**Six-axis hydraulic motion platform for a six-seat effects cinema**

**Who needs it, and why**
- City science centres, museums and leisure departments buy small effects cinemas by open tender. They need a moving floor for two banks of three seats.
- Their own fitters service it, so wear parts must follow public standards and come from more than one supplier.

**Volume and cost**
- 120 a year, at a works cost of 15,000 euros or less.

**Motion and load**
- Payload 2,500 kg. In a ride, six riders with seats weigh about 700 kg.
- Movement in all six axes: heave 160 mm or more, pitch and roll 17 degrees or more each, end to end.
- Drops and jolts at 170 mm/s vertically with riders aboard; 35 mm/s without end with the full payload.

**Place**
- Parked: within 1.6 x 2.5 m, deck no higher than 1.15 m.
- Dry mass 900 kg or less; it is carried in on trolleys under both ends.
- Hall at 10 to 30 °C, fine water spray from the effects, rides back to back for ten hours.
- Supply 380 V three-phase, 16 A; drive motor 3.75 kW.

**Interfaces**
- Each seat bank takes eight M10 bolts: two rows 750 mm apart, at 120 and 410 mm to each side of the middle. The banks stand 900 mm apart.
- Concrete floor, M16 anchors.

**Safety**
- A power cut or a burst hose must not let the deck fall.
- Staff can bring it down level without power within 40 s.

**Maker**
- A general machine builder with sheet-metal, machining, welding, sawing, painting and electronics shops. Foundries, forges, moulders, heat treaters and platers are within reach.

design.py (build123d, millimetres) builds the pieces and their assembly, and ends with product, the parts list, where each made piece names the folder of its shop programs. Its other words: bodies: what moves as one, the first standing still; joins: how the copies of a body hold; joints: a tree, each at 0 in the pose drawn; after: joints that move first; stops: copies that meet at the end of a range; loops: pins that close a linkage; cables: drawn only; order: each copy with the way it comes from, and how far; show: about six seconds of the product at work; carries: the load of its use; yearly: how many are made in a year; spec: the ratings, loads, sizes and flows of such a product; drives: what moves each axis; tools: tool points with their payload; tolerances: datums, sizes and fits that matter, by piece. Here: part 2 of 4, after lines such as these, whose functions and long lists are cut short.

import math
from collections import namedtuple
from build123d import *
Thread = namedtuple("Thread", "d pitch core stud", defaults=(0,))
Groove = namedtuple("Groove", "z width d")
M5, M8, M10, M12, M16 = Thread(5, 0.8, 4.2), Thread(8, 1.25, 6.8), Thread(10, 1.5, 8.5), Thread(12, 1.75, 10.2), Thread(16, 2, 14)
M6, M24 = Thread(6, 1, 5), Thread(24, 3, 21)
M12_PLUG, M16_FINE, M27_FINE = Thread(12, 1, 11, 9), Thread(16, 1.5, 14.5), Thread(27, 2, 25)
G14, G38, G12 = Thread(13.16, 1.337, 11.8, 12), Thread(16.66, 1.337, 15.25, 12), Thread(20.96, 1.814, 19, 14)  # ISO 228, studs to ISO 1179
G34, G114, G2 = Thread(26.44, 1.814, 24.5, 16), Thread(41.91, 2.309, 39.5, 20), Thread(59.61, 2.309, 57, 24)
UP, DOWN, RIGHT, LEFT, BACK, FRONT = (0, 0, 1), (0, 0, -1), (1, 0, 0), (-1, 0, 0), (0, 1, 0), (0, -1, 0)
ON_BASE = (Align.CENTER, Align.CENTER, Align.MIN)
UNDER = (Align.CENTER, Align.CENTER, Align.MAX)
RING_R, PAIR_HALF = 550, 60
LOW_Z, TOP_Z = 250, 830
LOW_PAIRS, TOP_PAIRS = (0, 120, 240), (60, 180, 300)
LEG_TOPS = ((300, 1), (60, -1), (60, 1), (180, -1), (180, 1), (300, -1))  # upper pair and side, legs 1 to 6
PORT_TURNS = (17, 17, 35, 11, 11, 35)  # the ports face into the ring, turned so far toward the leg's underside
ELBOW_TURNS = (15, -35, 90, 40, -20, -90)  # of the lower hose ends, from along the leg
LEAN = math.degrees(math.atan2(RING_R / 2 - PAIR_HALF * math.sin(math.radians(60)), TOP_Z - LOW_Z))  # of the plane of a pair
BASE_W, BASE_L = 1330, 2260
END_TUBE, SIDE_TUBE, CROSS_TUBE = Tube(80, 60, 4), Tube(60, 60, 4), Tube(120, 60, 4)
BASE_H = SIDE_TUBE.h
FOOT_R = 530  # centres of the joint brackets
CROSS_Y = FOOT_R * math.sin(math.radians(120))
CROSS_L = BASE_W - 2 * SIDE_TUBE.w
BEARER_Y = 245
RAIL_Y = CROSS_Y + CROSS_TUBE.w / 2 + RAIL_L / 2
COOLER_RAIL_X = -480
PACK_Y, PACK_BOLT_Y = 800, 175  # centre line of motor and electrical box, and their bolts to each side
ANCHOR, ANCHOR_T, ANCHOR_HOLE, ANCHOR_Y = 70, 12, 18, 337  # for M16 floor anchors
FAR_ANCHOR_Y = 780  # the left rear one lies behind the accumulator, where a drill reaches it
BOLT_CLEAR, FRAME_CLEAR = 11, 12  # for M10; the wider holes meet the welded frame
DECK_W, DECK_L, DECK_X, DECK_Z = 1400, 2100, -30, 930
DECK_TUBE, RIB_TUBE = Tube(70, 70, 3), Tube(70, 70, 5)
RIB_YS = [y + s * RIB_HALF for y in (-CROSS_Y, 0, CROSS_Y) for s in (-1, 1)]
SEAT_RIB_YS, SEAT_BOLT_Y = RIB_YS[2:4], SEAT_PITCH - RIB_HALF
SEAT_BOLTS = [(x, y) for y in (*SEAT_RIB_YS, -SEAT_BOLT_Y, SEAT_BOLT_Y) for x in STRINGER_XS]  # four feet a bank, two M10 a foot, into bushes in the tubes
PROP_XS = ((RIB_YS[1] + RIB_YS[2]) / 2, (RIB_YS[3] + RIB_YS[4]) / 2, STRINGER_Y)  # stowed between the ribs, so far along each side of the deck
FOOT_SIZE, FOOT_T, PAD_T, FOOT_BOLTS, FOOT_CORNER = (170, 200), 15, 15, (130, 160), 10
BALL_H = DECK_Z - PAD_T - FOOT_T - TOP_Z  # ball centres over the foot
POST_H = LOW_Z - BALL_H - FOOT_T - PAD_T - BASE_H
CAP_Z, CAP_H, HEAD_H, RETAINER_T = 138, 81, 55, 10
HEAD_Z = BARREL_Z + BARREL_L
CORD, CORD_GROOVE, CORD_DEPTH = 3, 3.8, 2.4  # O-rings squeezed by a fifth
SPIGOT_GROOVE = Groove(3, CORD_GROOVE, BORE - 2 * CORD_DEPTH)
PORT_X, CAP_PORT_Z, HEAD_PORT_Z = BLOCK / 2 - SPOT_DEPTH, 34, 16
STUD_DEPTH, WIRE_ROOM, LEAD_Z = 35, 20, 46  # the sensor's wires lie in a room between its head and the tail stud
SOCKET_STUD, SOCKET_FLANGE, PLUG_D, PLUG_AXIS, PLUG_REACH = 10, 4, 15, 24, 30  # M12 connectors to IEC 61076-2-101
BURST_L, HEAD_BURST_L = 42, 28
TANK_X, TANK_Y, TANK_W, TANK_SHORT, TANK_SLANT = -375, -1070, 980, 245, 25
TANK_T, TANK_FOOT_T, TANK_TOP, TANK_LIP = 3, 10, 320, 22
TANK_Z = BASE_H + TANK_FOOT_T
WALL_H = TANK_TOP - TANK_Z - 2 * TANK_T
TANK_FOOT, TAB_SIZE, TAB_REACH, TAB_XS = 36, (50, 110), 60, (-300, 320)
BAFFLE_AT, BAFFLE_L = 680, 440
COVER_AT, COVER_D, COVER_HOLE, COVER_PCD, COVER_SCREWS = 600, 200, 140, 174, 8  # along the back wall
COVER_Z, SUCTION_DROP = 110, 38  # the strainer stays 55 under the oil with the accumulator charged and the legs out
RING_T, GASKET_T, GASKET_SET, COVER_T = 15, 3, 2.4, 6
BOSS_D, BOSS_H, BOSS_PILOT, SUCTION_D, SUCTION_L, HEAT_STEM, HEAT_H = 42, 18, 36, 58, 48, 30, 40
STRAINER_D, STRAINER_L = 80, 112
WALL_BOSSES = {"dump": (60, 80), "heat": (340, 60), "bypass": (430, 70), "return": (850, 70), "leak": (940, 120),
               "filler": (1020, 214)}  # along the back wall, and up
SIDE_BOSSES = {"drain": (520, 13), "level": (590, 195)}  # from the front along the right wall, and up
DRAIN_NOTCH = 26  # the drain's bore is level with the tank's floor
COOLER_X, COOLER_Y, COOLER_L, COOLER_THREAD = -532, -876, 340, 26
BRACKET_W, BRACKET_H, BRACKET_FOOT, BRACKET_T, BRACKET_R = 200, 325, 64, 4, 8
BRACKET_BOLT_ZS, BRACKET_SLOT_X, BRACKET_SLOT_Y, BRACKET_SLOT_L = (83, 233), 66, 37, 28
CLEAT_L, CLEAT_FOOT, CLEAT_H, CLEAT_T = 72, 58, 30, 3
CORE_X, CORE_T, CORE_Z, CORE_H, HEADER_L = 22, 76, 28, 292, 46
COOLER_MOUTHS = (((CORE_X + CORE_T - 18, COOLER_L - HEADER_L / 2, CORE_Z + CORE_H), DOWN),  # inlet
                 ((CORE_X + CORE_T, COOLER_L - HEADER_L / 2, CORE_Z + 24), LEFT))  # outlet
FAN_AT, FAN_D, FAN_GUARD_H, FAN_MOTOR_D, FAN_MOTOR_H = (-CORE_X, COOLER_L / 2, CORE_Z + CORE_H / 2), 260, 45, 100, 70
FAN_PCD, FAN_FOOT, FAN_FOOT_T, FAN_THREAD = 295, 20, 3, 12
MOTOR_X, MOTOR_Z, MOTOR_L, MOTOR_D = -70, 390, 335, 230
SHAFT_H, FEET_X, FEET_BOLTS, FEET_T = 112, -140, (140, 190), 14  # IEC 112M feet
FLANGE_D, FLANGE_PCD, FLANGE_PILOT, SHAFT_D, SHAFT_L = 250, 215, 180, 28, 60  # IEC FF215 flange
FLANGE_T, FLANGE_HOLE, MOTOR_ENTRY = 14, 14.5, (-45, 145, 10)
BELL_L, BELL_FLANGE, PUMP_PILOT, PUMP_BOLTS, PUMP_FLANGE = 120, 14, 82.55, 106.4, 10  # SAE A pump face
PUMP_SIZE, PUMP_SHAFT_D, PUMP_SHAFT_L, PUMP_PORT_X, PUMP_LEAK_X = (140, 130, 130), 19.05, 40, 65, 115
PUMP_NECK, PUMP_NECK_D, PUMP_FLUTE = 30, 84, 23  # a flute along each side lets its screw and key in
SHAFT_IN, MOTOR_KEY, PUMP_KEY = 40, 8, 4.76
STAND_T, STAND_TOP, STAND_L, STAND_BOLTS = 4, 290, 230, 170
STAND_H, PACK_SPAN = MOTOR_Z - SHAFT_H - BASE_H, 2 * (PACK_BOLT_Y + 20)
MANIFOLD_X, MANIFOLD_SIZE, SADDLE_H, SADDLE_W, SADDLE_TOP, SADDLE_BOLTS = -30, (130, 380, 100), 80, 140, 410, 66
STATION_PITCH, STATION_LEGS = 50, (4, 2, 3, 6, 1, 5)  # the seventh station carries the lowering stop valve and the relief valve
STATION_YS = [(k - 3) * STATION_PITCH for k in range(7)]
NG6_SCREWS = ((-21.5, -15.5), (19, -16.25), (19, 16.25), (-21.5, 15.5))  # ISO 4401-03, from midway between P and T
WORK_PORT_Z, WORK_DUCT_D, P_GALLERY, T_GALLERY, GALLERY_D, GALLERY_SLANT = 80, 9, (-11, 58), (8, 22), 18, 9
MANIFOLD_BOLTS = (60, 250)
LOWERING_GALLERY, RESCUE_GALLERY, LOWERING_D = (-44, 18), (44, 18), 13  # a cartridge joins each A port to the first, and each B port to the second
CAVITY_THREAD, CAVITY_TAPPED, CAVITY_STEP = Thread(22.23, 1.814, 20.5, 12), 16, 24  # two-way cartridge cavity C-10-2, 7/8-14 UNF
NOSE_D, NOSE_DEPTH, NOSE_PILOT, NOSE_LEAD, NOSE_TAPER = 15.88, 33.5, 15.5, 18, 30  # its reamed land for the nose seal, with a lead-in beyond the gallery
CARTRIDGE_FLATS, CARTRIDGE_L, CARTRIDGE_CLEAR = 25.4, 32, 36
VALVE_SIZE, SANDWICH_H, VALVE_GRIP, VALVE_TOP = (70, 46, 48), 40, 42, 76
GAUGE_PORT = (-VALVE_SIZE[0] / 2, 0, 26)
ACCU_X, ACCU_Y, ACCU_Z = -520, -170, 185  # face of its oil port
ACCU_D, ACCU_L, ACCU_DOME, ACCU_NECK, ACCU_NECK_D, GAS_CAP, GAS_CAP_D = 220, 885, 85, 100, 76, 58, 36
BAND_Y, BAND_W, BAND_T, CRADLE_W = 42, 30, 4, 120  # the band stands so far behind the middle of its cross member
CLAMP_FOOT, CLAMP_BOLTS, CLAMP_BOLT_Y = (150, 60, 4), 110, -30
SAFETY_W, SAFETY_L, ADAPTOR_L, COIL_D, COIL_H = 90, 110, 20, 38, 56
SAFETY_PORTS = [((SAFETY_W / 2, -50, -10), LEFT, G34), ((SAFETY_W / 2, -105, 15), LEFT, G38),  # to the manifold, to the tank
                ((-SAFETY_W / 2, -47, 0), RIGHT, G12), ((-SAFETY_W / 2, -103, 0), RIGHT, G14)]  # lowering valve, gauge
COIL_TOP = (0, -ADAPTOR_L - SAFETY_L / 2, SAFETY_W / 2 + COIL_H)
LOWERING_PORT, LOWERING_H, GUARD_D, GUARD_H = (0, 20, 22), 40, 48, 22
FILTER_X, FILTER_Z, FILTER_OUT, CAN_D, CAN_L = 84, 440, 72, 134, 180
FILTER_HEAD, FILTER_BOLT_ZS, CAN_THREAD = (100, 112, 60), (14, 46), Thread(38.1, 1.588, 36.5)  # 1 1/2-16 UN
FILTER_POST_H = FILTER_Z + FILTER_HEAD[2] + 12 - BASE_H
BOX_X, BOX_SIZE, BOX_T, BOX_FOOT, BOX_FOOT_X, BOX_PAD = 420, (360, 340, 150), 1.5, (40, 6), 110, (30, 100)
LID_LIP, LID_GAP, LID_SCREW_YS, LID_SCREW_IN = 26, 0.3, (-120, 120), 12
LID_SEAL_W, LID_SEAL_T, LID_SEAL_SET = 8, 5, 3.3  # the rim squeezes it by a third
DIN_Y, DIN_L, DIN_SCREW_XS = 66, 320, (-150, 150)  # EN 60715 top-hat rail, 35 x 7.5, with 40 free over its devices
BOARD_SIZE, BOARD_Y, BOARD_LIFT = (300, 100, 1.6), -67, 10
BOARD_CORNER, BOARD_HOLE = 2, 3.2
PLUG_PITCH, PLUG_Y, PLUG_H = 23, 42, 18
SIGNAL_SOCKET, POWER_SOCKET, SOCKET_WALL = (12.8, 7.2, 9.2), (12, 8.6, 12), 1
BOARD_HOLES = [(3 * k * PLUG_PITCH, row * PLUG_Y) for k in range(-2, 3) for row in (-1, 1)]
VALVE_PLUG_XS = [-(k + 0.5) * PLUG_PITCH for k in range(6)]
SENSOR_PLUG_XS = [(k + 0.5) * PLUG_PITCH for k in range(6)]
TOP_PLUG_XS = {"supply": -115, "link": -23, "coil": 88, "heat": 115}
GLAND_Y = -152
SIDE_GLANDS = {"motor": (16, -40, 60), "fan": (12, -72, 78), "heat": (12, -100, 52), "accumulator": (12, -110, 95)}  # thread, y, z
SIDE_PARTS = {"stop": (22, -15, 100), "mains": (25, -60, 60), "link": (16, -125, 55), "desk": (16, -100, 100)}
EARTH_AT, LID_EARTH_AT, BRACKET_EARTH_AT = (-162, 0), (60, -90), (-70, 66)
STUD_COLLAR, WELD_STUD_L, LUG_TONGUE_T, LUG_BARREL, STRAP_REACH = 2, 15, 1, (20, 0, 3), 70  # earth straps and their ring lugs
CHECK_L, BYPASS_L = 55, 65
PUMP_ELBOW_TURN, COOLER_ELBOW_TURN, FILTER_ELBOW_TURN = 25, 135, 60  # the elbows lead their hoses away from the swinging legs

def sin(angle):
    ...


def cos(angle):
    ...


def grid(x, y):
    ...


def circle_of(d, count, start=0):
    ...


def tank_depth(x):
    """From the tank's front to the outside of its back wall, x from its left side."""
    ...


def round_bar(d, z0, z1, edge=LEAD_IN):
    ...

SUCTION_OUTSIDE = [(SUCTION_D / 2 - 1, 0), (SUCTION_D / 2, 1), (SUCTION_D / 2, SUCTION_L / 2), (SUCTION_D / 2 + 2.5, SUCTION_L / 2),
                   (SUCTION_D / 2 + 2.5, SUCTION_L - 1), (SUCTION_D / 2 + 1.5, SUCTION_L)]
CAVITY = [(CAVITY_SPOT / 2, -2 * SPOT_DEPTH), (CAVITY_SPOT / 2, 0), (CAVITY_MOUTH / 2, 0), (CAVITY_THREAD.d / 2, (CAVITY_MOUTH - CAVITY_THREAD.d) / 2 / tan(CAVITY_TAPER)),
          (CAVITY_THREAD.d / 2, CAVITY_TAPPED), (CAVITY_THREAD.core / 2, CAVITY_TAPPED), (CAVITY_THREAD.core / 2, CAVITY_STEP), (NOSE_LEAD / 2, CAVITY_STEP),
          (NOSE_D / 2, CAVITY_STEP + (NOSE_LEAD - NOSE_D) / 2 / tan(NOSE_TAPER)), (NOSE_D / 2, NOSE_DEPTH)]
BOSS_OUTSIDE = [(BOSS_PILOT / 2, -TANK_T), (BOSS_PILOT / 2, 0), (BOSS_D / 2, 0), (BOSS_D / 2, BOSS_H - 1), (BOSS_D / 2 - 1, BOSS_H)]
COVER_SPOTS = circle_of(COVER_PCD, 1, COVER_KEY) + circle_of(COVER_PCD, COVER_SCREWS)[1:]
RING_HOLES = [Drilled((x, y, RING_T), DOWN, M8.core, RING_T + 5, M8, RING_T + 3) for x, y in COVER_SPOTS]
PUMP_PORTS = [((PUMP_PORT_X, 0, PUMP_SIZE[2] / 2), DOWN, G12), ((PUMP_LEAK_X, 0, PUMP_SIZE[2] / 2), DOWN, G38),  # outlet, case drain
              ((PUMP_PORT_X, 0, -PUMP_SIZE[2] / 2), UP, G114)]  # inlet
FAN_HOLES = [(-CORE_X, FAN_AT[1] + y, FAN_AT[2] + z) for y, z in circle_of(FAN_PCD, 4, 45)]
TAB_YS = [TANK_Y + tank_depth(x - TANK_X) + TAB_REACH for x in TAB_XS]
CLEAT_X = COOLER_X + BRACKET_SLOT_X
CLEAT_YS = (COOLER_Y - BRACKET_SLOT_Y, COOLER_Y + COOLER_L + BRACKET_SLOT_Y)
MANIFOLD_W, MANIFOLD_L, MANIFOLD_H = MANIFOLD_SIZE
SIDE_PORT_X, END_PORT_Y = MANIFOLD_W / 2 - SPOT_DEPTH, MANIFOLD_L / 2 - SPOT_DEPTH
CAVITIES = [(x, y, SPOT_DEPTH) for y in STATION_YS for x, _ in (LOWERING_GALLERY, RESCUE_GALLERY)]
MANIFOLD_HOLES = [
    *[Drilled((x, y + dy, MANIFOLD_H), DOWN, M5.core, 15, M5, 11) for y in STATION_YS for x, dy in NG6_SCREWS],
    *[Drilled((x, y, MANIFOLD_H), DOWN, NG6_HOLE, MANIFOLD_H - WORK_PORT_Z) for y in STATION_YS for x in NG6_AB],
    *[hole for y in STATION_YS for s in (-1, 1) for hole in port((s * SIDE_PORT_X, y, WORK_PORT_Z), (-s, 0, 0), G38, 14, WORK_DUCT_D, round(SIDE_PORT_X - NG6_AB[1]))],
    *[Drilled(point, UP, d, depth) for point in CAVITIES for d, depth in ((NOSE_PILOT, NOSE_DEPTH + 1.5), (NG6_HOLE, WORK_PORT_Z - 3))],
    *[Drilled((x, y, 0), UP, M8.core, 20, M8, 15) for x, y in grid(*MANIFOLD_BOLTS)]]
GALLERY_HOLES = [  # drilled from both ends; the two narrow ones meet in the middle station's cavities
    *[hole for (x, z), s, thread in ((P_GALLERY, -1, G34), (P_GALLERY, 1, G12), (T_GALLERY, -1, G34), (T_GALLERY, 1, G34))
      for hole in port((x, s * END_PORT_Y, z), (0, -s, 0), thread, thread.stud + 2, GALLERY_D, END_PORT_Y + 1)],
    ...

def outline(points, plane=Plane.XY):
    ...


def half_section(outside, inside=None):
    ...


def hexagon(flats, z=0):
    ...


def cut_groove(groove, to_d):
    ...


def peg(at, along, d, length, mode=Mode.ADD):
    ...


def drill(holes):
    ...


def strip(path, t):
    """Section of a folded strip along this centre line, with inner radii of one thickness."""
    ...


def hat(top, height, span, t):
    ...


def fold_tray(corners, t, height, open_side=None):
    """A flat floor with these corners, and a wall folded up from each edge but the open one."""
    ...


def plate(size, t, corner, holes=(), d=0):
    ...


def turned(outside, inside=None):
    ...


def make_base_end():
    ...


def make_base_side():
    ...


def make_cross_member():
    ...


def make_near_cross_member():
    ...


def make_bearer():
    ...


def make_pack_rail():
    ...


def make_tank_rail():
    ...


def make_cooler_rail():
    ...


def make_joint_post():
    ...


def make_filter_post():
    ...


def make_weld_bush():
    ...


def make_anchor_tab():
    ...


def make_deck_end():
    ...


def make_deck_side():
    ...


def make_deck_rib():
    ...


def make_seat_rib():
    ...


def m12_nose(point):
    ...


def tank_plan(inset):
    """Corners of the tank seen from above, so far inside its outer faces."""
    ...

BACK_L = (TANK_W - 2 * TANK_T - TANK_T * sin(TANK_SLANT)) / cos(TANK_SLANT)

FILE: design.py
def make_tank_floor():
    with BuildPart() as part:
        with BuildSketch() as sketch:
            Polygon(*tank_plan(0), align=None)
            fillet(sketch.vertices().group_by(Axis.Y)[0], 2 * TANK_T)
            with Locations((TANK_W, SIDE_BOSSES["drain"][0])):
                Rectangle(2 * TANK_T, DRAIN_NOTCH, mode=Mode.SUBTRACT)
        extrude(amount=TANK_T)
    return part.part


def make_tank_top():
    """Lies upside down here, its lips upward."""
    with BuildPart() as part:
        fold_tray([(x, -y) for x, y in tank_plan(0)][::-1], TANK_T, TANK_LIP, open_side=0)
    return part.part


def make_baffle():
    with BuildPart() as part:
        with BuildSketch() as sketch:
            Rectangle(BAFFLE_L, WALL_H - 1, align=Align.MIN)
            chamfer(sketch.vertices().group_by(Axis.X)[0], 25)  # lets air over and the last oil under
        extrude(amount=TANK_T)
    return part.part


def make_tank_foot():
    return plate((TANK_FOOT, TANK_FOOT), TANK_FOOT_T, 5)


def make_tank_tab():
    return plate(TAB_SIZE, TANK_FOOT_T, 5, [(0, TAB_SIZE[1] / 2 - 20)], FRAME_CLEAR)


def make_tank_boss():
    return turned(BOSS_OUTSIDE, [(G34.d / 2, -TANK_T), (G34.d / 2, BOSS_H)])


def make_suction_boss():
    return turned(SUCTION_OUTSIDE, [(G114.d / 2, 0), (G114.d / 2, SUCTION_L)])


def cover_sketch(hole_d, hole_y, screw_d):
    with BuildSketch() as sketch:
        Circle(COVER_D / 2)
        with Locations((0, hole_y)):
            Circle(hole_d / 2, mode=Mode.SUBTRACT)
        if screw_d:
            with Locations(*COVER_SPOTS):
                Circle(screw_d / 2, mode=Mode.SUBTRACT)
    return sketch.sketch


def make_cover_ring():
    with BuildPart() as part:
        extrude(cover_sketch(COVER_HOLE, 0, 0), RING_T)
        drill(RING_HOLES)
    return part.part


def make_cover_gasket():
    with BuildPart() as part:
        extrude(cover_sketch(COVER_HOLE, 0, 9), GASKET_T)
    return part.part


def make_access_cover():
    with BuildPart() as part:
        extrude(cover_sketch(SUCTION_D + 0.5, -SUCTION_DROP, 9), COVER_T)
    return part.part


def screw_in(thread, flats, hex_h, body=None, bore=0):
    """A fitting whose stud points to -z, with a hexagon and a round body above it."""
    with BuildPart() as part:
        Cylinder(thread.d / 2, thread.stud, align=UNDER)
        extrude(hexagon(flats), hex_h)
        if body:
            revolve(half_section(body), Axis.Z)
        if bore:
            Hole(bore / 2)
    return part.part


def make_strainer():
    """The windows of its cage carry the pleated gauze."""
    with BuildPart() as part:
        add(screw_in(G114, 50, 10, round_bar(STRAINER_D, 10, STRAINER_L, 3)))
        peg((0, 0, -G114.stud), UP, 33, G114.stud + STRAINER_L - 8, Mode.SUBTRACT)
        with Locations((0, 0, STRAINER_L / 2 + 4)), PolarLocations(STRAINER_D / 4 + 6, 10):
            Box(STRAINER_D / 2 - 8, 6, STRAINER_L - 30, mode=Mode.SUBTRACT)
    return part.part


def make_drain_cock():
    """Shut; its wing handle lies toward +y, and a hose pushes onto its tail."""
    with BuildPart() as part:
        add(screw_in(G34, 32, 8, [(15, 8), (15, 34), (8, 34), (8, 50), (7, 52)]))
        peg((0, 0, 21), BACK, 12, 24)
        with Locations((0, 26, 21)):
            Box(44, 6, 10)
    return part.part


def make_filler_breather():
    """An elbow neck with its vented cap upright."""
    with BuildPart() as part:
        add(screw_in(G34, 32, 8, round_bar(30, 7, 58, 3)))
        revolve(at((0, 0, 42), BACK) * half_section([(15, 0), (15, 18), *round_bar(56, 18, 40, 4)]), Axis((0, 0, 42), BACK))
    return part.part


def make_level_glass():
    return screw_in(G34, 32, 8, round_bar(26, 6, 11))


def make_temperature_switch():
    with BuildPart() as part:
        add(screw_in(G34._replace(stud=HEAT_STEM), 32, 10, round_bar(28, 8, HEAT_H)))
        m12_nose((0, 0, HEAT_H))
    return part.part


# ---- Cooler
def make_cooler_bracket():
    """The cooler's end lies on y = 0; the foot points to -y."""
    mid = BRACKET_T / 2
    with BuildPart() as part:
        extrude(Plane.YZ * strip([(-BRACKET_FOOT, mid), (-mid, mid), (-mid, BRACKET_H)], BRACKET_T), BRACKET_W / 2, both=True)
        fillet(part.edges().filter_by(Axis.Y).group_by(Axis.Z)[-1], BRACKET_R)
        for z in BRACKET_BOLT_ZS:
            peg((0, 0, z), FRONT, 17.5, BRACKET_T, Mode.SUBTRACT)
        with BuildSketch():
            with Locations((-BRACKET_SLOT_X, -BRACKET_SLOT_Y), (BRACKET_SLOT_X, -BRACKET_SLOT_Y)):
                SlotOverall(BRACKET_SLOT_L, FRAME_CLEAR)
        extrude(amount=BRACKET_T, mode=Mode.SUBTRACT)
    return part.part


def make_foot_cleat():
    mid = CLEAT_T / 2
    with BuildPart() as part:
        extrude(Plane.YZ * strip([(-CLEAT_FOOT, mid), (-mid, mid), (-mid, CLEAT_H)], CLEAT_T), CLEAT_L / 2, both=True)
        peg((0, BRACKET_T - BRACKET_SLOT_Y, 0), UP, FRAME_CLEAR, CLEAT_T, Mode.SUBTRACT)
    return part.part


def make_oil_cooler():
    """Bar-and-plate core between two headers, with the fan's shroud on the left."""
    corner = (Align.MIN, Align.MIN, Align.MIN)
    with BuildPart() as part:
        with Locations((CORE_X, 0, CORE_Z)):
            Box(CORE_T, COOLER_L, CORE_H, align=corner)
        with Locations(*[(CORE_X + CORE_T - 5, HEADER_L, CORE_Z + 12 + k * 20) for k in range(14)]):
            Box(5, COOLER_L - 2 * HEADER_L, 10, align=corner, mode=Mode.SUBTRACT)
        with Locations((-CORE_X, 0, CORE_Z)):
            Box(2 * CORE_X, COOLER_L, CORE_H, align=corner)
        for point in FAN_HOLES:
            peg(point, RIGHT, M6.d, FAN_THREAD, Mode.SUBTRACT)
        for z in BRACKET_BOLT_ZS:
            peg((0, 0, z), BACK, M16.d, COOLER_THREAD, Mode.SUBTRACT)
            peg((0, COOLER_L, z), FRONT, M16.d, COOLER_THREAD, Mode.SUBTRACT)
        for point, way in COOLER_MOUTHS:
            peg(point, way, G34.d, 20, Mode.SUBTRACT)
    return part.part


def make_cooler_fan():
    """Motor and blades in a ringed guard, on four feet"""
    with BuildPart() as part:
        Cylinder(FAN_D / 2, FAN_GUARD_H, align=ON_BASE)
        for d in (240, 200, 160):
            cut_groove(Groove(FAN_GUARD_H - 6, 6, d - 26), d)
        Cylinder(FAN_MOTOR_D / 2, FAN_MOTOR_H, align=ON_BASE)
        with BuildSketch():
            for angle in (45, -45):
                SlotCenterToCenter(FAN_PCD, FAN_FOOT, rotation=angle)
            with Locations(*circle_of(FAN_PCD, 4, 45)):
                Circle(3.3, mode=Mode.SUBTRACT)
        extrude(amount=FAN_FOOT_T)
    return part.part


# ---- Motor and pump; their axis is x, from the face of the motor's flange
def make_motor_stand():
    with BuildPart() as part:
        extrude(hat(STAND_TOP, STAND_H, PACK_SPAN, STAND_T), STAND_L / 2, both=True)
        with Locations(*grid(*FEET_BOLTS)):
            Hole(BOLT_CLEAR / 2)
        with Locations(*grid(STAND_BOLTS, 2 * PACK_BOLT_Y)):
            Hole(FRAME_CLEAR / 2)
    return part.part


def make_pump_motor():
    with BuildPart() as part:
        peg((0, 0, 0), LEFT, 170, MOTOR_L - 10)
        with BuildSketch(Plane.YZ.offset(-60)):
            Circle(92)
            with PolarLocations(100, 19, start_angle=-18, angular_range=228):
                Rectangle(MOTOR_D - 200, 5)
        extrude(amount=-200)
        revolve(Rot(Y=-90) * half_section([(110, 262), (110, MOTOR_L - 30), (85, MOTOR_L)]), Axis.X)  # fan cowl
        peg((0, 0, 0), LEFT, FLANGE_D, FLANGE_T)
        peg((0, 0, 0), RIGHT, FLANGE_PILOT - 0.1, 4)
        peg((4, 0, 0), LEFT, SHAFT_D + 0.04, SHAFT_IN + 4.1, Mode.SUBTRACT)
        with Locations((FEET_X, 0, -SHAFT_H)):
            Box(180, 110, 45, align=ON_BASE)
            Box(180, 226, FEET_T, align=ON_BASE)
        with Locations((-100, 130, 10)):
            Box(110, 80, 100)  # terminal box
        peg(MOTOR_ENTRY, LEFT, M16_FINE.d, 12, Mode.SUBTRACT)
        for x, y in grid(*FEET_BOLTS):
            peg((FEET_X + x, y, -SHAFT_H), UP, 12, FEET_T, Mode.SUBTRACT)
        for y, z in circle_of(FLANGE_PCD, 4, 45):
            peg((0, y, z), LEFT, FLANGE_HOLE, FLANGE_T, Mode.SUBTRACT)
    return part.part


def keyed_shaft(d, length, key):
    """Runs from its bearing at -x to its keyed end."""
    with BuildPart() as part:
        peg((-SHAFT_IN, 0, 0), RIGHT, d - 0.04, SHAFT_IN + length)
        with Locations((2 * length / 3, 0, d / 2)):
            Box(2 * length / 3, key - 0.04, 0.75 * key)
    return part.part


def make_bell_housing():
    outside = [(FLANGE_D / 2, 0), (FLANGE_D / 2, BELL_FLANGE), (94, BELL_FLANGE), (70, BELL_L)]
    inside = [(FLANGE_PILOT / 2, 0), (FLANGE_PILOT / 2, 6), (86, 6), (64, BELL_L - 18), (PUMP_PILOT / 2, BELL_L - 18), (PUMP_PILOT / 2, BELL_L)]
    with BuildPart() as part:
        revolve(Rot(Y=90) * half_section(outside, inside), Axis.X)
        for y, z in circle_of(FLANGE_PCD, 4, 45):
            peg((0, y, z), RIGHT, 13.5, BELL_FLANGE, Mode.SUBTRACT)
        for s in (-1, 1):
            peg((BELL_L, s * PUMP_BOLTS / 2, 0), LEFT, M10.d, 18, Mode.SUBTRACT)
    return part.part


def make_coupling():
    with BuildPart() as part:
        revolve(Rot(Y=90) * half_section(round_bar(65, SHAFT_L - 42, BELL_L - 10, 2)), Axis.X)
        for d, x0, x1, key in ((SHAFT_D, 0, SHAFT_L + 0.2, MOTOR_KEY), (PUMP_SHAFT_D, BELL_L - PUMP_SHAFT_L - 0.2, BELL_L, PUMP_KEY)):
            peg((x0, 0, 0), RIGHT, d, x1 - x0, Mode.SUBTRACT)
            with Locations(((x0 + x1) / 2, 0, d / 2)):
                Box(x1 - x0, key, 0.75 * key + 0.6, mode=Mode.SUBTRACT)
    return part.part


def make_vane_pump():
    """It draws from below and delivers on top; its compensator and torque limiter stand out at the back."""
    length, width, height = PUMP_SIZE
    with BuildPart() as part:
        with BuildSketch(Plane.YZ.offset(PUMP_NECK)):
            RectangleRounded(width, height, 30)
        extrude(amount=length - PUMP_NECK)
        peg((0, 0, 0), RIGHT, PUMP_NECK_D, PUMP_NECK)
        with BuildSketch(Plane.YZ):
            SlotOverall(PUMP_BOLTS + 28, 60)
            Circle(48)
        extrude(amount=PUMP_FLANGE)
        for s in (-1, 1):
            peg((0, s * PUMP_BOLTS / 2, 0), RIGHT, BOLT_CLEAR, PUMP_FLANGE, Mode.SUBTRACT)
        with BuildSketch(Plane.YZ.offset(PUMP_NECK)):
            with Locations(*[(s * (PUMP_BOLTS + PUMP_FLUTE) / 2, 0) for s in (-1, 1)]):
                SlotCenterToCenter(PUMP_FLUTE, PUMP_FLUTE)
        extrude(amount=length, mode=Mode.SUBTRACT)
        for z in (-22, 22):
            peg((length - 45, width / 2 - 2, 1.5 * z), BACK, 34, 30)
            peg((length - 45, width / 2 - 2, 1.5 * z), BACK, 12, 46)
        peg((0, 0, 0), LEFT, PUMP_PILOT - 0.1, 6)
        peg((-6, 0, 0), RIGHT, PUMP_SHAFT_D + 0.04, SHAFT_IN + 6.1, Mode.SUBTRACT)
        for point, way, thread in PUMP_PORTS:
            peg(point, way, thread.d, thread.stud + 4, Mode.SUBTRACT)
    return part.part


# ---- Valve block
def make_manifold_saddle():
    with BuildPart() as part:
        extrude(hat(SADDLE_TOP, SADDLE_H, 2 * BEARER_Y + SIDE_TUBE.w, STAND_T), SADDLE_W / 2, both=True)
        with Locations(*grid(SADDLE_BOLTS, 2 * BEARER_Y)):
            Hole(FRAME_CLEAR / 2)
        with Locations(*grid(*MANIFOLD_BOLTS)):
            Hole(4.5)
        with Locations(*CAVITIES):
            Hole(CARTRIDGE_CLEAR / 2)
    return part.part


def make_manifold():
    """Pressure, tank, lowering and rescue galleries run its length; slanted holes bring the first two up to each station, and cavities join the others to A and B."""
    with BuildPart() as part:
        Box(*MANIFOLD_SIZE, align=ON_BASE)
        drill(MANIFOLD_HOLES + GALLERY_HOLES)
        for point in CAVITIES:
            revolve(Pos(point) * half_section(CAVITY), Axis(point, UP), mode=Mode.SUBTRACT)
    return part.part


def ng6_body(height, grip):
    Box(*VALVE_SIZE[:2], height, align=ON_BASE)
    for x, y in NG6_SCREWS:
        peg((x, y, 0), UP, 5.5, height, Mode.SUBTRACT)
        peg((x, y, grip), UP, 9.5, height, Mode.SUBTRACT)


def sandwich_valve(sides):
    with BuildPart() as part:
        ng6_body(SANDWICH_H, SANDWICH_H)
        for s in sides:
            peg((s * VALVE_SIZE[0] / 2, 0, SANDWICH_H / 2), (s, 0, 0), 26, 30)
            peg((s * VALVE_SIZE[0] / 2, 0, SANDWICH_H / 2), (s, 0, 0), 12, 48)
    return part.part


def make_directional_valve():
    length, _, height = VALVE_SIZE
    with BuildPart() as part:
        ng6_body(height, VALVE_GRIP)
        for s in (-1, 1):
            peg((s * length / 2, 0, height / 2), (s, 0, 0), 44, 56)  # solenoid
            peg((s * length / 2, 0, height / 2), (s, 0, 0), 28, 68)  # its nut and manual override
        with Locations((0, 0, height)):
            Box(length + 20, 18, VALVE_TOP - height, align=ON_BASE)  # terminal box
        m12_nose((0, 0, VALVE_TOP))
    return part.part


def make_relief_valve():
    height = VALVE_SIZE[2]
    with BuildPart() as part:
        ng6_body(height, VALVE_GRIP)
        peg((VALVE_SIZE[0] / 2, 0, height / 2), RIGHT, 28, 40)
        peg((VALVE_SIZE[0] / 2 + 40, 0, height / 2), RIGHT, 38, 18)
        peg(GAUGE_PORT, RIGHT, G14.d, G14.stud + 3, Mode.SUBTRACT)
    return part.part


def make_pressure_gauge():
    return screw_in(G14, 17, 16, round_bar(44, 16, 44, 2))


def in_line_valve(end, length):
    with BuildPart() as part:
        Cylinder(end.thread.d / 2, end.thread.stud, align=UNDER)
        extrude(hexagon(end.flats), length)
        peg((0, 0, length), DOWN, end.thread.d, end.thread.stud + 3, Mode.SUBTRACT)
        Hole(end.hose / 4)
    return part.part


def cartridge(head=None):
    """Its waist opens into the gallery, and its nose seals in the land beyond; the seals are drawn flush"""
    r, waist = NOSE_D / 2 - 0.03, CAVITY_STEP - 2
    with BuildPart() as part:
        add(screw_in(CAVITY_THREAD, CARTRIDGE_FLATS, 8, head))
        revolve(half_section([(r - 0.5, -CARTRIDGE_L), (r, 0.5 - CARTRIDGE_L), (r, -waist), (6, 2 - waist), (6, -CAVITY_THREAD.stud)]), Axis.Z)
    return part.part


# ---- Accumulator
def make_accumulator():
    """A forged shell, with the oil valve and its lock ring at one end and the capped gas valve at the other"""
    with BuildPart() as part:
        peg((0, ACCU_NECK, 0), BACK, ACCU_D, ACCU_L - ACCU_NECK - GAS_CAP)
        fillet(part.edges().filter_by(GeomType.CIRCLE), ACCU_DOME)
        peg((0, 0, 0), BACK, ACCU_NECK_D, ACCU_NECK)
        peg((0, ACCU_NECK - 20, 0), BACK, ACCU_NECK_D + 24, 30)
        peg((0, ACCU_L, 0), FRONT, GAS_CAP_D, GAS_CAP)
        peg((0, 0, 0), BACK, G2.d, G2.stud + 4, Mode.SUBTRACT)
    return part.part


def make_accumulator_clamp():
    centre, ear = ACCU_Z - BASE_H, ACCU_Z - BASE_H + ACCU_D / 2 + 16
    with BuildPart() as part:
        with BuildSketch(Plane.XZ):
            Rectangle(CRADLE_W, centre, align=(Align.CENTER, Align.MIN))
            with Locations((0, ear - 4)):
                Rectangle(10 + 2 * BAND_T, 32)
            with Locations((0, centre)):
                Circle(ACCU_D / 2 + BAND_T)
                Circle(ACCU_D / 2, mode=Mode.SUBTRACT)
                Rectangle(10, ACCU_D, align=(Align.CENTER, Align.MIN), mode=Mode.SUBTRACT)
        extrude(amount=BAND_W / 2, both=True)
        peg((-22, 0, ear), RIGHT, M8.d, 44)
        with Locations((0, BAND_W / 2, 0)):
            Box(*CLAMP_FOOT, align=(Align.CENTER, Align.MAX, Align.MIN))
        for s in (-1, 1):
            extrude(at((s * (5 + BAND_T), 0, ear), (s, 0, 0)) * hexagon(13), 6)
            peg((s * CLAMP_BOLTS / 2, CLAMP_BOLT_Y, 0), UP, FRAME_CLEAR, CLAMP_FOOT[2], Mode.SUBTRACT)
    return part.part


def make_safety_block():
    """The shut-off's solenoid stands on top, the dump screw and the sealed relief valve in front"""
    front = -ADAPTOR_L - SAFETY_L
    with BuildPart() as part:
        add(at((0, 0, 0), FRONT) * screw_in(G2, 65, ADAPTOR_L))
        with Locations((0, -ADAPTOR_L - SAFETY_L / 2, 0)):
            Box(SAFETY_W, SAFETY_L, SAFETY_W)
        peg(COIL_TOP, DOWN, COIL_D, COIL_H)
        m12_nose(COIL_TOP)
        peg((0, front, 22), FRONT, 12, 16)
        peg((0, front - 16, 22), FRONT, 32, 10)
        extrude(at((0, front, -20), FRONT) * hexagon(24), 24)
        for point, way, thread in SAFETY_PORTS:
            peg(point, way, thread.d, thread.stud + 3, Mode.SUBTRACT)
    return part.part

def make_lowering_valve():
    """Angle valve with its inlet in the stud; it opens while its knob, which lies sunk in a guard, is pushed in"""
    with BuildPart() as part:
        Cylinder(G12.d / 2, G12.stud, align=UNDER)
        Box(34, 2 * LOWERING_PORT[1], LOWERING_H, align=ON_BASE)
        peg((0, 0, LOWERING_H), UP, GUARD_D, GUARD_H)
        peg((0, 0, LOWERING_H + 2), UP, GUARD_D - 6, GUARD_H, Mode.SUBTRACT)
        revolve(Pos(Z=LOWERING_H + 2) * half_section([(5, 0), (5, 6), *round_bar(30, 6, 14, 2)]), Axis.Z)
        peg(LOWERING_PORT, FRONT, G38.d, G38.stud + 3, Mode.SUBTRACT)
    return part.part


# ---- Return filter, hose ends
def make_filter_head():
    width, depth, height = FILTER_HEAD
    with BuildPart() as part:
        with BuildSketch():
            with Locations((0, FILTER_OUT - depth / 2)):
                RectangleRounded(width, depth, 14)
        extrude(amount=height)
        Cylinder(CAN_THREAD.d / 2, 16, align=UNDER)
        for s in (-1, 1):
            peg((s * width / 2, 0, height / 2), (-s, 0, 0), G34.d, 20, Mode.SUBTRACT)
        for z in FILTER_BOLT_ZS:
            peg((0, FILTER_OUT, z), FRONT, M8.d, 20, Mode.SUBTRACT)
    return part.part


def make_filter_can():
    with BuildPart() as part:
        Cylinder(CAN_D / 2, CAN_L, align=UNDER)
        fillet(part.edges().sort_by(Axis.Z)[0], 16)
        peg((0, 0, 0), DOWN, CAN_THREAD.d, 20, Mode.SUBTRACT)
    return part.part


def make_post_plug():
    inner = SIDE_TUBE.w - 2 * SIDE_TUBE.wall
    with BuildPart() as part:
        with BuildSketch():
            RectangleRounded(SIDE_TUBE.w, SIDE_TUBE.h, 2 * SIDE_TUBE.wall)
        extrude(amount=4)
        with BuildSketch():
            RectangleRounded(inner + 0.06, inner + 0.06, SIDE_TUBE.wall)
            Rectangle(inner - 5, inner - 5, mode=Mode.SUBTRACT)
        extrude(amount=-14)
    return part.part


def hose_mouth(end):
    """Where the hose leaves its fitting."""
    return Plane((end.length, 0, end.reach), z_dir=RIGHT).location if end.reach else Pos(Z=end.length)


def hose_end(end):
    """With a reach, the tube bends toward +x."""
    tube, ferrule_l, stud, mouth = 0.62 * end.hose, 42, end.thread.stud, hose_mouth(end)
    with BuildPart() as part:
        Cylinder(end.thread.d / 2, stud, align=UNDER)
        extrude(hexagon(end.flats), 9)
        Cylinder(end.thread.d / 2, 14, align=ON_BASE)
        extrude(hexagon(end.flats, 14), 18)
        with BuildLine(Plane.XZ) as way:
            if end.reach:
                FilletPolyline((0, -stud), (0, end.reach), (end.length, end.reach), radius=30)
            else:
                Line((0, -stud), (0, end.length))
        with BuildSketch(Plane.XY.offset(-stud)):
            Circle(tube / 2)
        sweep(path=way.wire())
        with Locations(mouth):
            Cylinder(end.ferrule / 2, ferrule_l, align=UNDER)
        with BuildSketch(Plane.XY.offset(-stud)):
            Circle(tube / 2 - 1.5)
        sweep(path=way.wire(), mode=Mode.SUBTRACT)
    return part.part


# ---- Electrical box
BOX_W, BOX_H, BOX_D = BOX_SIZE
LID_W, LID_H = BOX_W + 2 * (BOX_T + LID_GAP), BOX_H + 2 * (BOX_T + LID_GAP)
LID_Z = BOX_D + LID_SEAL_SET + BOX_T  # outer face of the lid


def make_electrical_box():
    """Its four corner seams and their reliefs are welded shut and dressed before painting."""
    with BuildPart() as part:
        fold_tray(grid(BOX_W - 4 * BOX_T, BOX_H - 4 * BOX_T), BOX_T, BOX_D)
        back = [(x, GLAND_Y, 12.5) for x in VALVE_PLUG_XS + SENSOR_PLUG_XS] + [(x, BOARD_Y + y, 4.2) for x, y in BOARD_HOLES]
        studs = [EARTH_AT, (-EARTH_AT[0], EARTH_AT[1]), (EARTH_AT[0], GLAND_Y)]
        for x, y, d in back + [(x, DIN_Y, 5.5) for x in DIN_SCREW_XS] + [(x, y, M6.d) for x, y in studs]:
            peg((x, y, 0), UP, d, BOX_T, Mode.SUBTRACT)
        for s, parts in ((1, SIDE_GLANDS), (-1, SIDE_PARTS)):
            for d, y, z in [(d + 0.5, y, z) for d, y, z in parts.values()] + [(6.4, y, BOX_D - LID_SCREW_IN) for y in LID_SCREW_YS]:
                peg((s * BOX_W / 2, y, z), (-s, 0, 0), d, BOX_T, Mode.SUBTRACT)
    return part.part


def make_box_lid():
    with BuildPart() as part:
        fold_tray(grid(LID_W - 4 * BOX_T, LID_H - 4 * BOX_T), BOX_T, LID_LIP)
        for y in LID_SCREW_YS:
            peg((-LID_W / 2, y, LID_Z - BOX_D + LID_SCREW_IN), RIGHT, 6, LID_W, Mode.SUBTRACT)
        peg((-LID_EARTH_AT[0], LID_EARTH_AT[1], 0), UP, M6.d, BOX_T, Mode.SUBTRACT)
    return part.part


def make_lid_seal():
    with BuildPart() as part:
        with BuildSketch():
            RectangleRounded(LID_W - 2 * BOX_T, LID_H - 2 * BOX_T, 2)
            Rectangle(LID_W - 2 * (BOX_T + LID_SEAL_W), LID_H - 2 * (BOX_T + LID_SEAL_W), mode=Mode.SUBTRACT)
        extrude(amount=LID_SEAL_T)
        fillet(part.faces().sort_by(Axis.Z)[0].outer_wire().edges(), BOX_T)
    return part.part


def make_box_pad():
    return plate(BOX_PAD, BOX_FOOT[1], 5)  # lifts the lid's lip clear of the foot


def make_box_foot():
    return plate((BOX_FOOT[0], PACK_SPAN), BOX_FOOT[1], 5, [(0, -PACK_BOLT_Y), (0, PACK_BOLT_Y)], FRAME_CLEAR)


def make_control_board():
    return plate(BOARD_SIZE[:2], BOARD_SIZE[2], BOARD_CORNER, BOARD_HOLES, BOARD_HOLE)


def key_section(size, inset, coding):
    """Two bevelled corners let the plug go in one way only; a valve's has them at another side than a signal's."""
    with BuildSketch() as sketch:
        Rectangle(size[0] - 2 * inset, size[1] - 2 * inset)
        chamfer(sketch.vertices().group_by(coding)[0], 1.5)
    return sketch.sketch


def board_socket(size, coding=Axis.Y):
    with BuildPart() as part:
        Box(*size, align=ON_BASE)
        extrude(Pos(Z=2) * key_section(size, SOCKET_WALL, coding), size[2], mode=Mode.SUBTRACT)
    return part.part


def lead_plug(size, coding=Axis.Y):
    with BuildPart() as part:
        extrude(Pos(Z=2.5) * key_section(size, SOCKET_WALL - 0.02, coding), size[2] - 2.5)
        with Locations((0, 0, size[2])):
            Box(size[0] - 1, size[1] + 4, PLUG_H - size[2], align=ON_BASE)
    return part.part


def make_din_rail():
    half = [(13.5, 0), (13.5, 6.5), (17.5, 6.5), (17.5, 7.5), (12.5, 7.5), (12.5, 1)]
    with BuildPart() as part:
        extrude(outline(half + [(-y, z) for y, z in half[::-1]], Plane.YZ), DIN_L / 2, both=True)
        for x in DIN_SCREW_XS:
            peg((x, 0, 0), UP, 5.5, 1, Mode.SUBTRACT)
    return part.part


def din_device(size):
    """A case with a raised front, whose clip hooks behind both edges of the rail."""
    width, height, depth = size
    half = [(17.55, 7.5), (17.55, 6.45), (16.9, 6.45), (17.6, 3), (height / 2, 3), (height / 2, depth - 22), (23, depth - 22), (23, depth)]
    with BuildPart() as part:
        extrude(outline(half + [(-y, z) for y, z in half[::-1]], Plane.YZ), width / 2, both=True)
    return part.part


def panel_part(d, body, inside):
    """Stands on z = 0, with its threaded neck and its terminals below."""
    return turned([(d / 2 - 1, -inside), (d / 2 - 1, -12), (d / 2, -12), (d / 2, 0), *body])


def make_stop_button():
    return panel_part(SIDE_PARTS["stop"][0], [(15, 0), (15, 10), (11, 12), (11, 20), (20, 22), (20, 28), (14, 34)], 34)


def make_mains_inlet():
    return panel_part(SIDE_PARTS["mains"][0], [(17.5, 0), (17.5, 4), (16, 4), (16, 26)], 20)


def panel_socket():
    return panel_part(SIDE_PARTS["link"][0], [(10.5, 0), (10.5, 3), (6, 3), (6, 14)], 16)


# ---- Standard parts
def hex_nut(d, flats, height, collar=0):
    corner, edge = flats / cos(30) / 2, flats * 0.045
    with BuildPart() as part:
        extrude(hexagon(flats), height)
        revolve(half_section([(flats / 2, 0), (corner + 0.1, edge), (corner + 0.1, height - edge), (flats / 2, height)]), Axis.Z, mode=Mode.INTERSECT)
        if collar:
            revolve(half_section([(0.47 * flats, height), (0.4 * flats, height + collar)]), Axis.Z)
        Hole(d / 2)
    return part.part


def hex_bolt(d, length, flats, head):
    with BuildPart() as part:
        extrude(hexagon(flats), head)
        revolve(half_section([(flats, 0), (flats, head - flats * 0.29), (flats / 2, head)]), Axis.Z, mode=Mode.INTERSECT)
        revolve(half_section([(d / 2 - 0.6, -length), (d / 2, 0.6 - length), (d / 2, 0)]), Axis.Z)
    return part.part


def socket_screw(d, length, head_d, head, key, crown=0.1):
    with BuildPart() as part:
        revolve(half_section([(d / 2 - 0.4, -length), (d / 2, 0.4 - length), (d / 2, 0), (head_d / 2, 0),
                              (head_d / 2, head * (1 - crown)), (head_d / 2 - head * crown, head)]), Axis.Z)
        extrude(hexagon(key, head), -0.55 * head, mode=Mode.SUBTRACT)
    return part.part


def set_screw(d, length, key):
    with BuildPart() as part:
        revolve(half_section([(d / 2 - 0.6, -length), (d / 2, 0.6 - length), (d / 2, 0)]), Axis.Z)
        extrude(hexagon(key), -key, mode=Mode.SUBTRACT)
    return part.part


def washer(bore, d, t):
    return turned([(d / 2, 0), (d / 2, t)], [(bore / 2, 0), (bore / 2, t)])


def cable_gland(d, flats, height, bore):
    r = flats * 0.555
    return screw_in(Thread(d, 1.5, d - 1.5, 8), flats, 3.5, [(0.4 * flats, 3.5), (0.4 * flats, 5.5), (r, 5.5), (r, height - 6), (0.4 * flats, height)], bore)


def make_clinch_nut():
    return turned([(3.2, -0.9), (3.2, 0), (4.35, 0), (4.35, 2)], [(2.5, -0.9), (2.5, 2)])


def make_earth_stud():
    return turned([(3, 0), (3, 19.4), (2.4, 20)])


def make_weld_stud():
    return turned([(6.5, 0), (6.5, STUD_COLLAR), (3, STUD_COLLAR), *round_bar(M6.d, 0, WELD_STUD_L, 0.6)[2:]])


def make_earth_lug():
    x, _, z = LUG_BARREL
    with BuildPart() as part:
        with BuildSketch():
            Circle(6)
            Rectangle(x, 4, align=(Align.MIN, Align.CENTER))
            Circle(3.2, mode=Mode.SUBTRACT)
        extrude(amount=LUG_TONGUE_T)
        peg(LUG_BARREL, LEFT, 2 * z - 0.6, 8)
    return part.part


# ---- Places
def at(point, z_dir=UP, x_dir=None):
    return Plane(point, x_dir=x_dir, z_dir=z_dir).location


def spot(place, *point):
    return (place * Pos(*point)).position


def heading(place, way=UP):
    return spot(place, *way) - place.position


def ball_centre(angle, side, z):
    return spot(Rot(Z=angle), RING_R, side * PAIR_HALF, z)


LEGS = range(1, 7)
TOP = {k: ball_centre(angle, side, TOP_Z) for k, (angle, side) in zip(LEGS, LEG_TOPS)}
LOW = {k: ball_centre(angle + 60 * side, -side, LOW_Z) for k, (angle, side) in zip(LEGS, LEG_TOPS)}
WAY = {k: (TOP[k] - LOW[k]).normalized() for k in LEGS}


def leg_place(k):
    inward = Vector(UP).cross(WAY[k]).normalized() * -LEG_TOPS[k - 1][1]
    under = (WAY[k] * WAY[k].Z - Vector(UP)).normalized()
    return at(LOW[k], WAY[k], inward * cos(PORT_TURNS[k - 1]) + under * sin(PORT_TURNS[k - 1]))


LEG = {k: leg_place(k) for k in LEGS}


def on_legs(*places):
    return [LEG[k] * (Pos(Z=place) if isinstance(place, (int, float)) else place) for k in LEGS for place in places]


BRACKETS = [Rot(Z=a) * Pos(FOOT_R, 0, LOW_Z - BALL_H) for a in LOW_PAIRS] + [Rot(Z=a) * Pos(FOOT_R, 0, TOP_Z + BALL_H) * Rot(X=180) for a in TOP_PAIRS]
BRACKET_SCREWS = [bracket * Pos(x, y) for bracket in BRACKETS for x, y in grid(*FOOT_BOLTS)]
PAIR_PLANE = at((RING_R - FOOT_R, 0, BALL_H), (cos(LEAN), 0, sin(LEAN)), BACK)
PIN_PLACES = [bracket * PAIR_PLANE * Pos(s * PAIR_HALF, 0, 0) for bracket in BRACKETS for s in (-1, 1)]
PINS = [min(PIN_PLACES, key=lambda place: (place.position - ends[k]).length) for ends in (LOW, TOP) for k in LEGS]  # 1 to 6 below, 7 to 12 above
LUG_OF = {n: 1 + min(range(len(BRACKETS)), key=lambda b: (BRACKETS[b].position - pin.position).length) for n, pin in enumerate(PINS, 1)}
EYES = [at(pin.position, WAY[n % 6 + 1] * (1 if n < 6 else -1), heading(pin)) for n, pin in enumerate(PINS)]
CAP_PORT, HEAD_PORT = at((PORT_X, 0, CAP_Z + CAP_PORT_Z), RIGHT), at((PORT_X, 0, HEAD_Z + HEAD_PORT_Z), RIGHT)
HEAD_END = HEAD_PORT * Pos(Z=HEAD_BURST_L)
STATION_OF = {k: STATION_LEGS.index(k) for k in LEGS}
CAP_ELBOWS = [LEG[k] * at(spot(CAP_PORT, 0, 0, BURST_L), RIGHT, (0, -sin(a), cos(a))) for k, a in zip(LEGS, ELBOW_TURNS)]
SENSOR_SOCKET = at((-PORT_X, 0, CAP_Z + LEAD_Z), LEFT, DOWN)
SPIGOT_RING = SPIGOT_GROOVE.z + CORD_GROOVE / 2

FRAME_Z, RIM_Z = BASE_H / 2, DECK_Z + DECK_TUBE.h / 2
DECK = Pos(DECK_X, 0, RIM_Z)
PROPS = [DECK * Rot(Z=a) * at((x, DECK_TUBE.w - DECK_W / 2, 0), BACK, RIGHT) for a in (-90, 90) for x in PROP_XS]  # on the inner walls of the deck's sides
PROP_BOLTS = [p * Pos(Z=SIDE_TUBE.wall) for p in PROPS]
STAND = Pos(MOTOR_X + FEET_X, PACK_Y, BASE_H)
PACK_RAIL_XS = [MOTOR_X + FEET_X + s * STAND_BOLTS / 2 for s in (-1, 1)] + [BOX_X + s * BOX_FOOT_X for s in (-1, 1)]
MOTOR = Pos(MOTOR_X, PACK_Y, MOTOR_Z)
PUMP = MOTOR * Pos(X=BELL_L)
TANK = Pos(TANK_X, TANK_Y, TANK_Z)
BACK_WALL = TANK * at((TANK_W - TANK_T - TANK_T * sin(TANK_SLANT), tank_depth(TANK_W - TANK_T - TANK_T * sin(TANK_SLANT)), TANK_T),
                      (-sin(TANK_SLANT), cos(TANK_SLANT), 0), (-cos(TANK_SLANT), -sin(TANK_SLANT), 0))
BOSSES = {name: BACK_WALL * Pos(BACK_L - along, z) for name, (along, z) in WALL_BOSSES.items()}
BOSSES |= {name: TANK * at((TANK_W, y, TANK_T + z), RIGHT, BACK) for name, (y, z) in SIDE_BOSSES.items()}
COVER_RING = BACK_WALL * Pos(BACK_L - COVER_AT, COVER_Z)
COVER = COVER_RING * Pos(Z=RING_T + GASKET_SET)
SUCTION = COVER * Pos(0, -SUCTION_DROP, COVER_T - SUCTION_L / 2)
TANK_RETURN = BOSSES["return"] * Pos(Z=BOSS_H) * Rot(Z=90)
TANK_LEAK, TANK_DUMP, TANK_BYPASS = [BOSSES[name] * Pos(Z=BOSS_H) for name in ("leak", "dump", "bypass")]
TANK_FEET = [(TANK_X + TANK_FOOT / 2 + 2, TANK_Y + TANK_FOOT / 2), (TANK_X + TANK_W - TANK_FOOT / 2 - 2, TANK_Y + TANK_FOOT / 2), (TANK_X + TANK_W - TANK_FOOT, -CROSS_Y)]
COOLER = Pos(COOLER_X, COOLER_Y, BASE_H)
FAN = COOLER * at(FAN_AT, LEFT, UP)
COOLER_ENDS = [COOLER, COOLER * Pos(Y=COOLER_L) * Rot(Z=180)]
COOLER_BOLTS = [end * at((0, -BRACKET_T, z), FRONT) for end in COOLER_ENDS for z in BRACKET_BOLT_ZS]
COOLER_IN, COOLER_OUT = COOLER * Pos(COOLER_MOUTHS[0][0]) * Rot(Z=COOLER_ELBOW_TURN), COOLER * at(COOLER_MOUTHS[1][0], RIGHT)
MANIFOLD = Pos(MANIFOLD_X, 0, BASE_H + SADDLE_H)
STATIONS = [MANIFOLD * Pos(0, y, MANIFOLD_H) for y in STATION_YS]
*WORK_PORTS, SPARE_A, SPARE_B = [MANIFOLD * at((s * SIDE_PORT_X, y, WORK_PORT_Z), (s, 0, 0), UP) for y in STATION_YS for s in (-1, 1)]
(P_FRONT, T_FRONT, LOWERING_FRONT, RESCUE_IN), (P_PORT, T_PORT, LOWERING_BACK, RESCUE_BACK) = [
    [MANIFOLD * at((x, s * END_PORT_Y, z), (0, s, 0), LEFT) for x, z in (P_GALLERY, T_GALLERY, LOWERING_GALLERY, RESCUE_GALLERY)] for s in (-1, 1)]
BYPASS_OUT = T_FRONT * Pos(Z=BYPASS_L)
CARTRIDGES = [MANIFOLD * at(point, DOWN) for point in CAVITIES]  # A and B of each station
RELIEF = STATIONS[6] * Pos(Z=SANDWICH_H)
ACCU = Pos(ACCU_X, ACCU_Y, ACCU_Z)
CLAMPS = [Pos(ACCU_X, y + BAND_Y, BASE_H) for y in (0, CROSS_Y)]
ACCU_LINE, ACCU_DUMP, LOWERING_VALVE, ACCU_GAUGE = [ACCU * at(point, -Vector(way), BACK if way == RIGHT else FRONT) for point, way, _ in SAFETY_PORTS]
LOWERING_OUT = LOWERING_VALVE * at(LOWERING_PORT, BACK, DOWN)
DEVICE_PLUGS = [  # stroke sensors, valves, temperature switch, accumulator's shut-off
    *on_legs(SENSOR_SOCKET * Pos(Z=SOCKET_FLANGE)), *[s * Pos(Z=SANDWICH_H + VALVE_TOP) for s in STATIONS[:6]], BOSSES["heat"] * Pos(Z=BOSS_H + HEAT_H) * Rot(Z=180),
    ACCU * at(COIL_TOP, UP, BACK)]
FILTER = Pos(FILTER_X, -BEARER_Y - SIDE_TUBE.w / 2 - FILTER_OUT, FILTER_Z)
FILTER_INLET = FILTER * at((-FILTER_HEAD[0] / 2, 0, FILTER_HEAD[2] / 2), LEFT, DOWN) * Rot(Z=-FILTER_ELBOW_TURN)
FILTER_OUTLET = FILTER * at((FILTER_HEAD[0] / 2, 0, FILTER_HEAD[2] / 2), RIGHT)
PUMP_OUT, PUMP_LEAK, PUMP_IN = [PUMP * at(point, -Vector(way), FRONT) * Rot(Z=PUMP_ELBOW_TURN if way == DOWN else 0) for point, way, _ in PUMP_PORTS]
BOX = at((BOX_X, PACK_Y - BOX_D / 2, BASE_H + 2 * BOX_FOOT[1] + BOX_H / 2), BACK, LEFT)
LID = BOX * Pos(Z=LID_Z) * Rot(Y=180)
BOARD = BOX * Pos(0, BOARD_Y, BOARD_LIFT)
POWER_AT, *SOCKETS = [BOARD * Pos(x, row * PLUG_Y, BOARD_SIZE[2]) for row, xs in ((1, TOP_PLUG_XS.values()), (-1, SENSOR_PLUG_XS)) for x in xs]
VALVE_SOCKETS = [BOARD * Pos(x, -PLUG_Y, BOARD_SIZE[2]) for x in VALVE_PLUG_XS]
DIN = BOX * Pos(0, DIN_Y, BOX_T)
BACK_GLANDS = [BOX * at((x, GLAND_Y, 0), DOWN, BACK) for x in VALVE_PLUG_XS + SENSOR_PLUG_XS]
SIDE = {name + " gland": BOX * at((BOX_W / 2, y, z), RIGHT) for name, (_, y, z) in SIDE_GLANDS.items()}
SIDE |= {name: BOX * at((-BOX_W / 2, y, z), LEFT) for name, (_, y, z) in SIDE_PARTS.items()}
SMALL_GLANDS = BACK_GLANDS + [SIDE["fan gland"], SIDE["heat gland"], SIDE["accumulator gland"]]
LID_NUTS = [BOX * at((s * BOX_W / 2, y, BOX_D - LID_SCREW_IN), (s, 0, 0)) for s in (-1, 1) for y in LID_SCREW_YS]
INSIDE = Pos(Z=-BOX_T) * Rot(X=180)  # from a place on the box's outer face to the inner one
FRAME_BOLTS = [  # tank, cooler, motor stand, electrical box, manifold saddle, accumulator's clamps
    *[Pos(x, y, TANK_Z) for x, y in zip(TAB_XS, TAB_YS)],
    *[Pos(CLEAT_X, y, BASE_H + BRACKET_T + CLEAT_T) for y in CLEAT_YS],
    *[STAND * Pos(x, y, STAND_T) for x, y in grid(STAND_BOLTS, 2 * PACK_BOLT_Y)],
    *[Pos(BOX_X + x, PACK_Y + y, BASE_H + BOX_FOOT[1]) for x, y in grid(2 * BOX_FOOT_X, 2 * PACK_BOLT_Y)],
    *[Pos(MANIFOLD_X + x, y, BASE_H + STAND_T) for x, y in grid(SADDLE_BOLTS, 2 * BEARER_Y)],
    *[clamp * Pos(s * CLAMP_BOLTS / 2, CLAMP_BOLT_Y, CLAMP_FOOT[2]) for clamp in CLAMPS for s in (-1, 1)]]
ANCHORS = [*grid(CROSS_L - ANCHOR, 2 * ANCHOR_Y)[:3], ((ANCHOR - CROSS_L) / 2, FAR_ANCHOR_Y)]
MOTOR_BOLTS = [STAND * Pos(x, y, STAND_H) for x, y in grid(*FEET_BOLTS)]
BELL_NUTS = [MOTOR * at((-FLANGE_T, y, z), LEFT) for y, z in circle_of(FLANGE_PCD, 4, 45)]
PUMP_SCREWS = [PUMP * at((PUMP_FLANGE, s * PUMP_BOLTS / 2, 0), RIGHT) for s in (-1, 1)]
EARTH_STUDS = [  # each with the direction of its lug: mains, earth terminal, strap to the frame, lid
    BOX * at((*EARTH_AT, 0), UP, FRONT), BOX * at((-EARTH_AT[0], EARTH_AT[1], 0), UP, BACK),
    BOX * at((EARTH_AT[0], GLAND_Y, BOX_T), DOWN, LEFT), BOX * at((*LID_EARTH_AT, LID_Z), DOWN, BACK)]
WELD_STUDS = [  # on the frame by box, motor stand and cooler brackets; then on the brackets' inner faces and on the stand
    at((CROSS_L / 2 + 30, PACK_Y - BOX_D, BASE_H), UP, BACK), at((PACK_RAIL_XS[1], PACK_Y - PACK_SPAN / 2 - 45, BASE_H), UP, BACK),
    *[at((-CROSS_L / 2 - 20, y, BASE_H), UP, way) for y, way in ((COOLER_Y + STRAP_REACH, FRONT), (COOLER_Y + COOLER_L - STRAP_REACH, BACK))],
    *[end * at((s * BRACKET_EARTH_AT[0], 0, BRACKET_EARTH_AT[1]), BACK, DOWN) for end, s in zip(COOLER_ENDS, (1, -1))],
    STAND * at((STAND_BOLTS / 2 - 40, -STAND_TOP / 2, BRACKET_EARTH_AT[1]), FRONT, DOWN)]
EARTH_LUGS = [stud * Pos(Z=BOX_T) for stud in EARTH_STUDS] + [stud * Pos(Z=STUD_COLLAR) for stud in WELD_STUDS]


def put(piece, places):
    return [place * piece for place in places]


if __name__ == "__main__":
    assembly = Compound(children=[
        *put(make_base_end(), [Rot(Z=a) * Pos(0, (END_TUBE.w - BASE_L) / 2, FRAME_Z) for a in (0, 180)]),  # Base end
        *put(make_base_side(), [Rot(Z=a) * Pos(0, (SIDE_TUBE.w - BASE_W) / 2, FRAME_Z) for a in (-90, 90)]),  # Base side
        Pos(0, -CROSS_Y, FRAME_Z) * make_near_cross_member(),  # Near cross member-1
        *put(make_cross_member(), [Pos(0, y, FRAME_Z) for y in (0, CROSS_Y)]),  # Cross member
        *put(make_bearer(), [Pos(0, s * BEARER_Y, FRAME_Z) for s in (-1, 1)]),  # Bearer
        *put(make_pack_rail(), [Pos(x, RAIL_Y, FRAME_Z) * Rot(Z=90) for x in PACK_RAIL_XS]),  # Pack rail
        Pos(TAB_XS[0], -RAIL_Y, FRAME_Z) * Rot(Z=90) * make_tank_rail(),  # Tank rail-1
        Pos(COOLER_RAIL_X, -RAIL_Y, FRAME_Z) * Rot(Z=90) * make_cooler_rail(),  # Cooler rail-1
        *put(make_anchor_tab(), [Pos(x, y) for x, y in ANCHORS]),  # Anchor tab
        *put(make_weld_bush(), [Pos(p.position.X, p.position.Y, BASE_H) for p in FRAME_BOLTS] + [DECK * Pos(x, y, DECK_TUBE.h / 2) for x, y in SEAT_BOLTS] + PROPS),  # Weld bush
        *put(make_joint_post(), [Pos(FOOT_R * cos(a), FOOT_R * sin(a), BASE_H + POST_H / 2) * Rot(Y=-90) for a in LOW_PAIRS]),  # Joint post
        at((FILTER_X, -BEARER_Y, BASE_H + FILTER_POST_H / 2), FRONT, UP) * make_filter_post(),  # Filter post-1
        Pos(FILTER_X, -BEARER_Y, BASE_H + FILTER_POST_H) * make_post_plug(),  # Post plug-1
        *put(make_deck_end(), [DECK * Rot(Z=a) * Pos(Y=(DECK_TUBE.w - DECK_L) / 2) for a in (0, 180)]),  # Deck end
        *put(make_deck_side(), [DECK * Rot(Z=a) * Pos(Y=(DECK_TUBE.w - DECK_W) / 2) for a in (-90, 90)]),  # Deck side
        *put(make_deck_rib(), [DECK * Pos(Y=y) for y in RIB_YS if y not in SEAT_RIB_YS]),  # Deck rib
        *put(make_seat_rib(), [DECK * Pos(Y=y) for y in SEAT_RIB_YS]),  # Seat rib
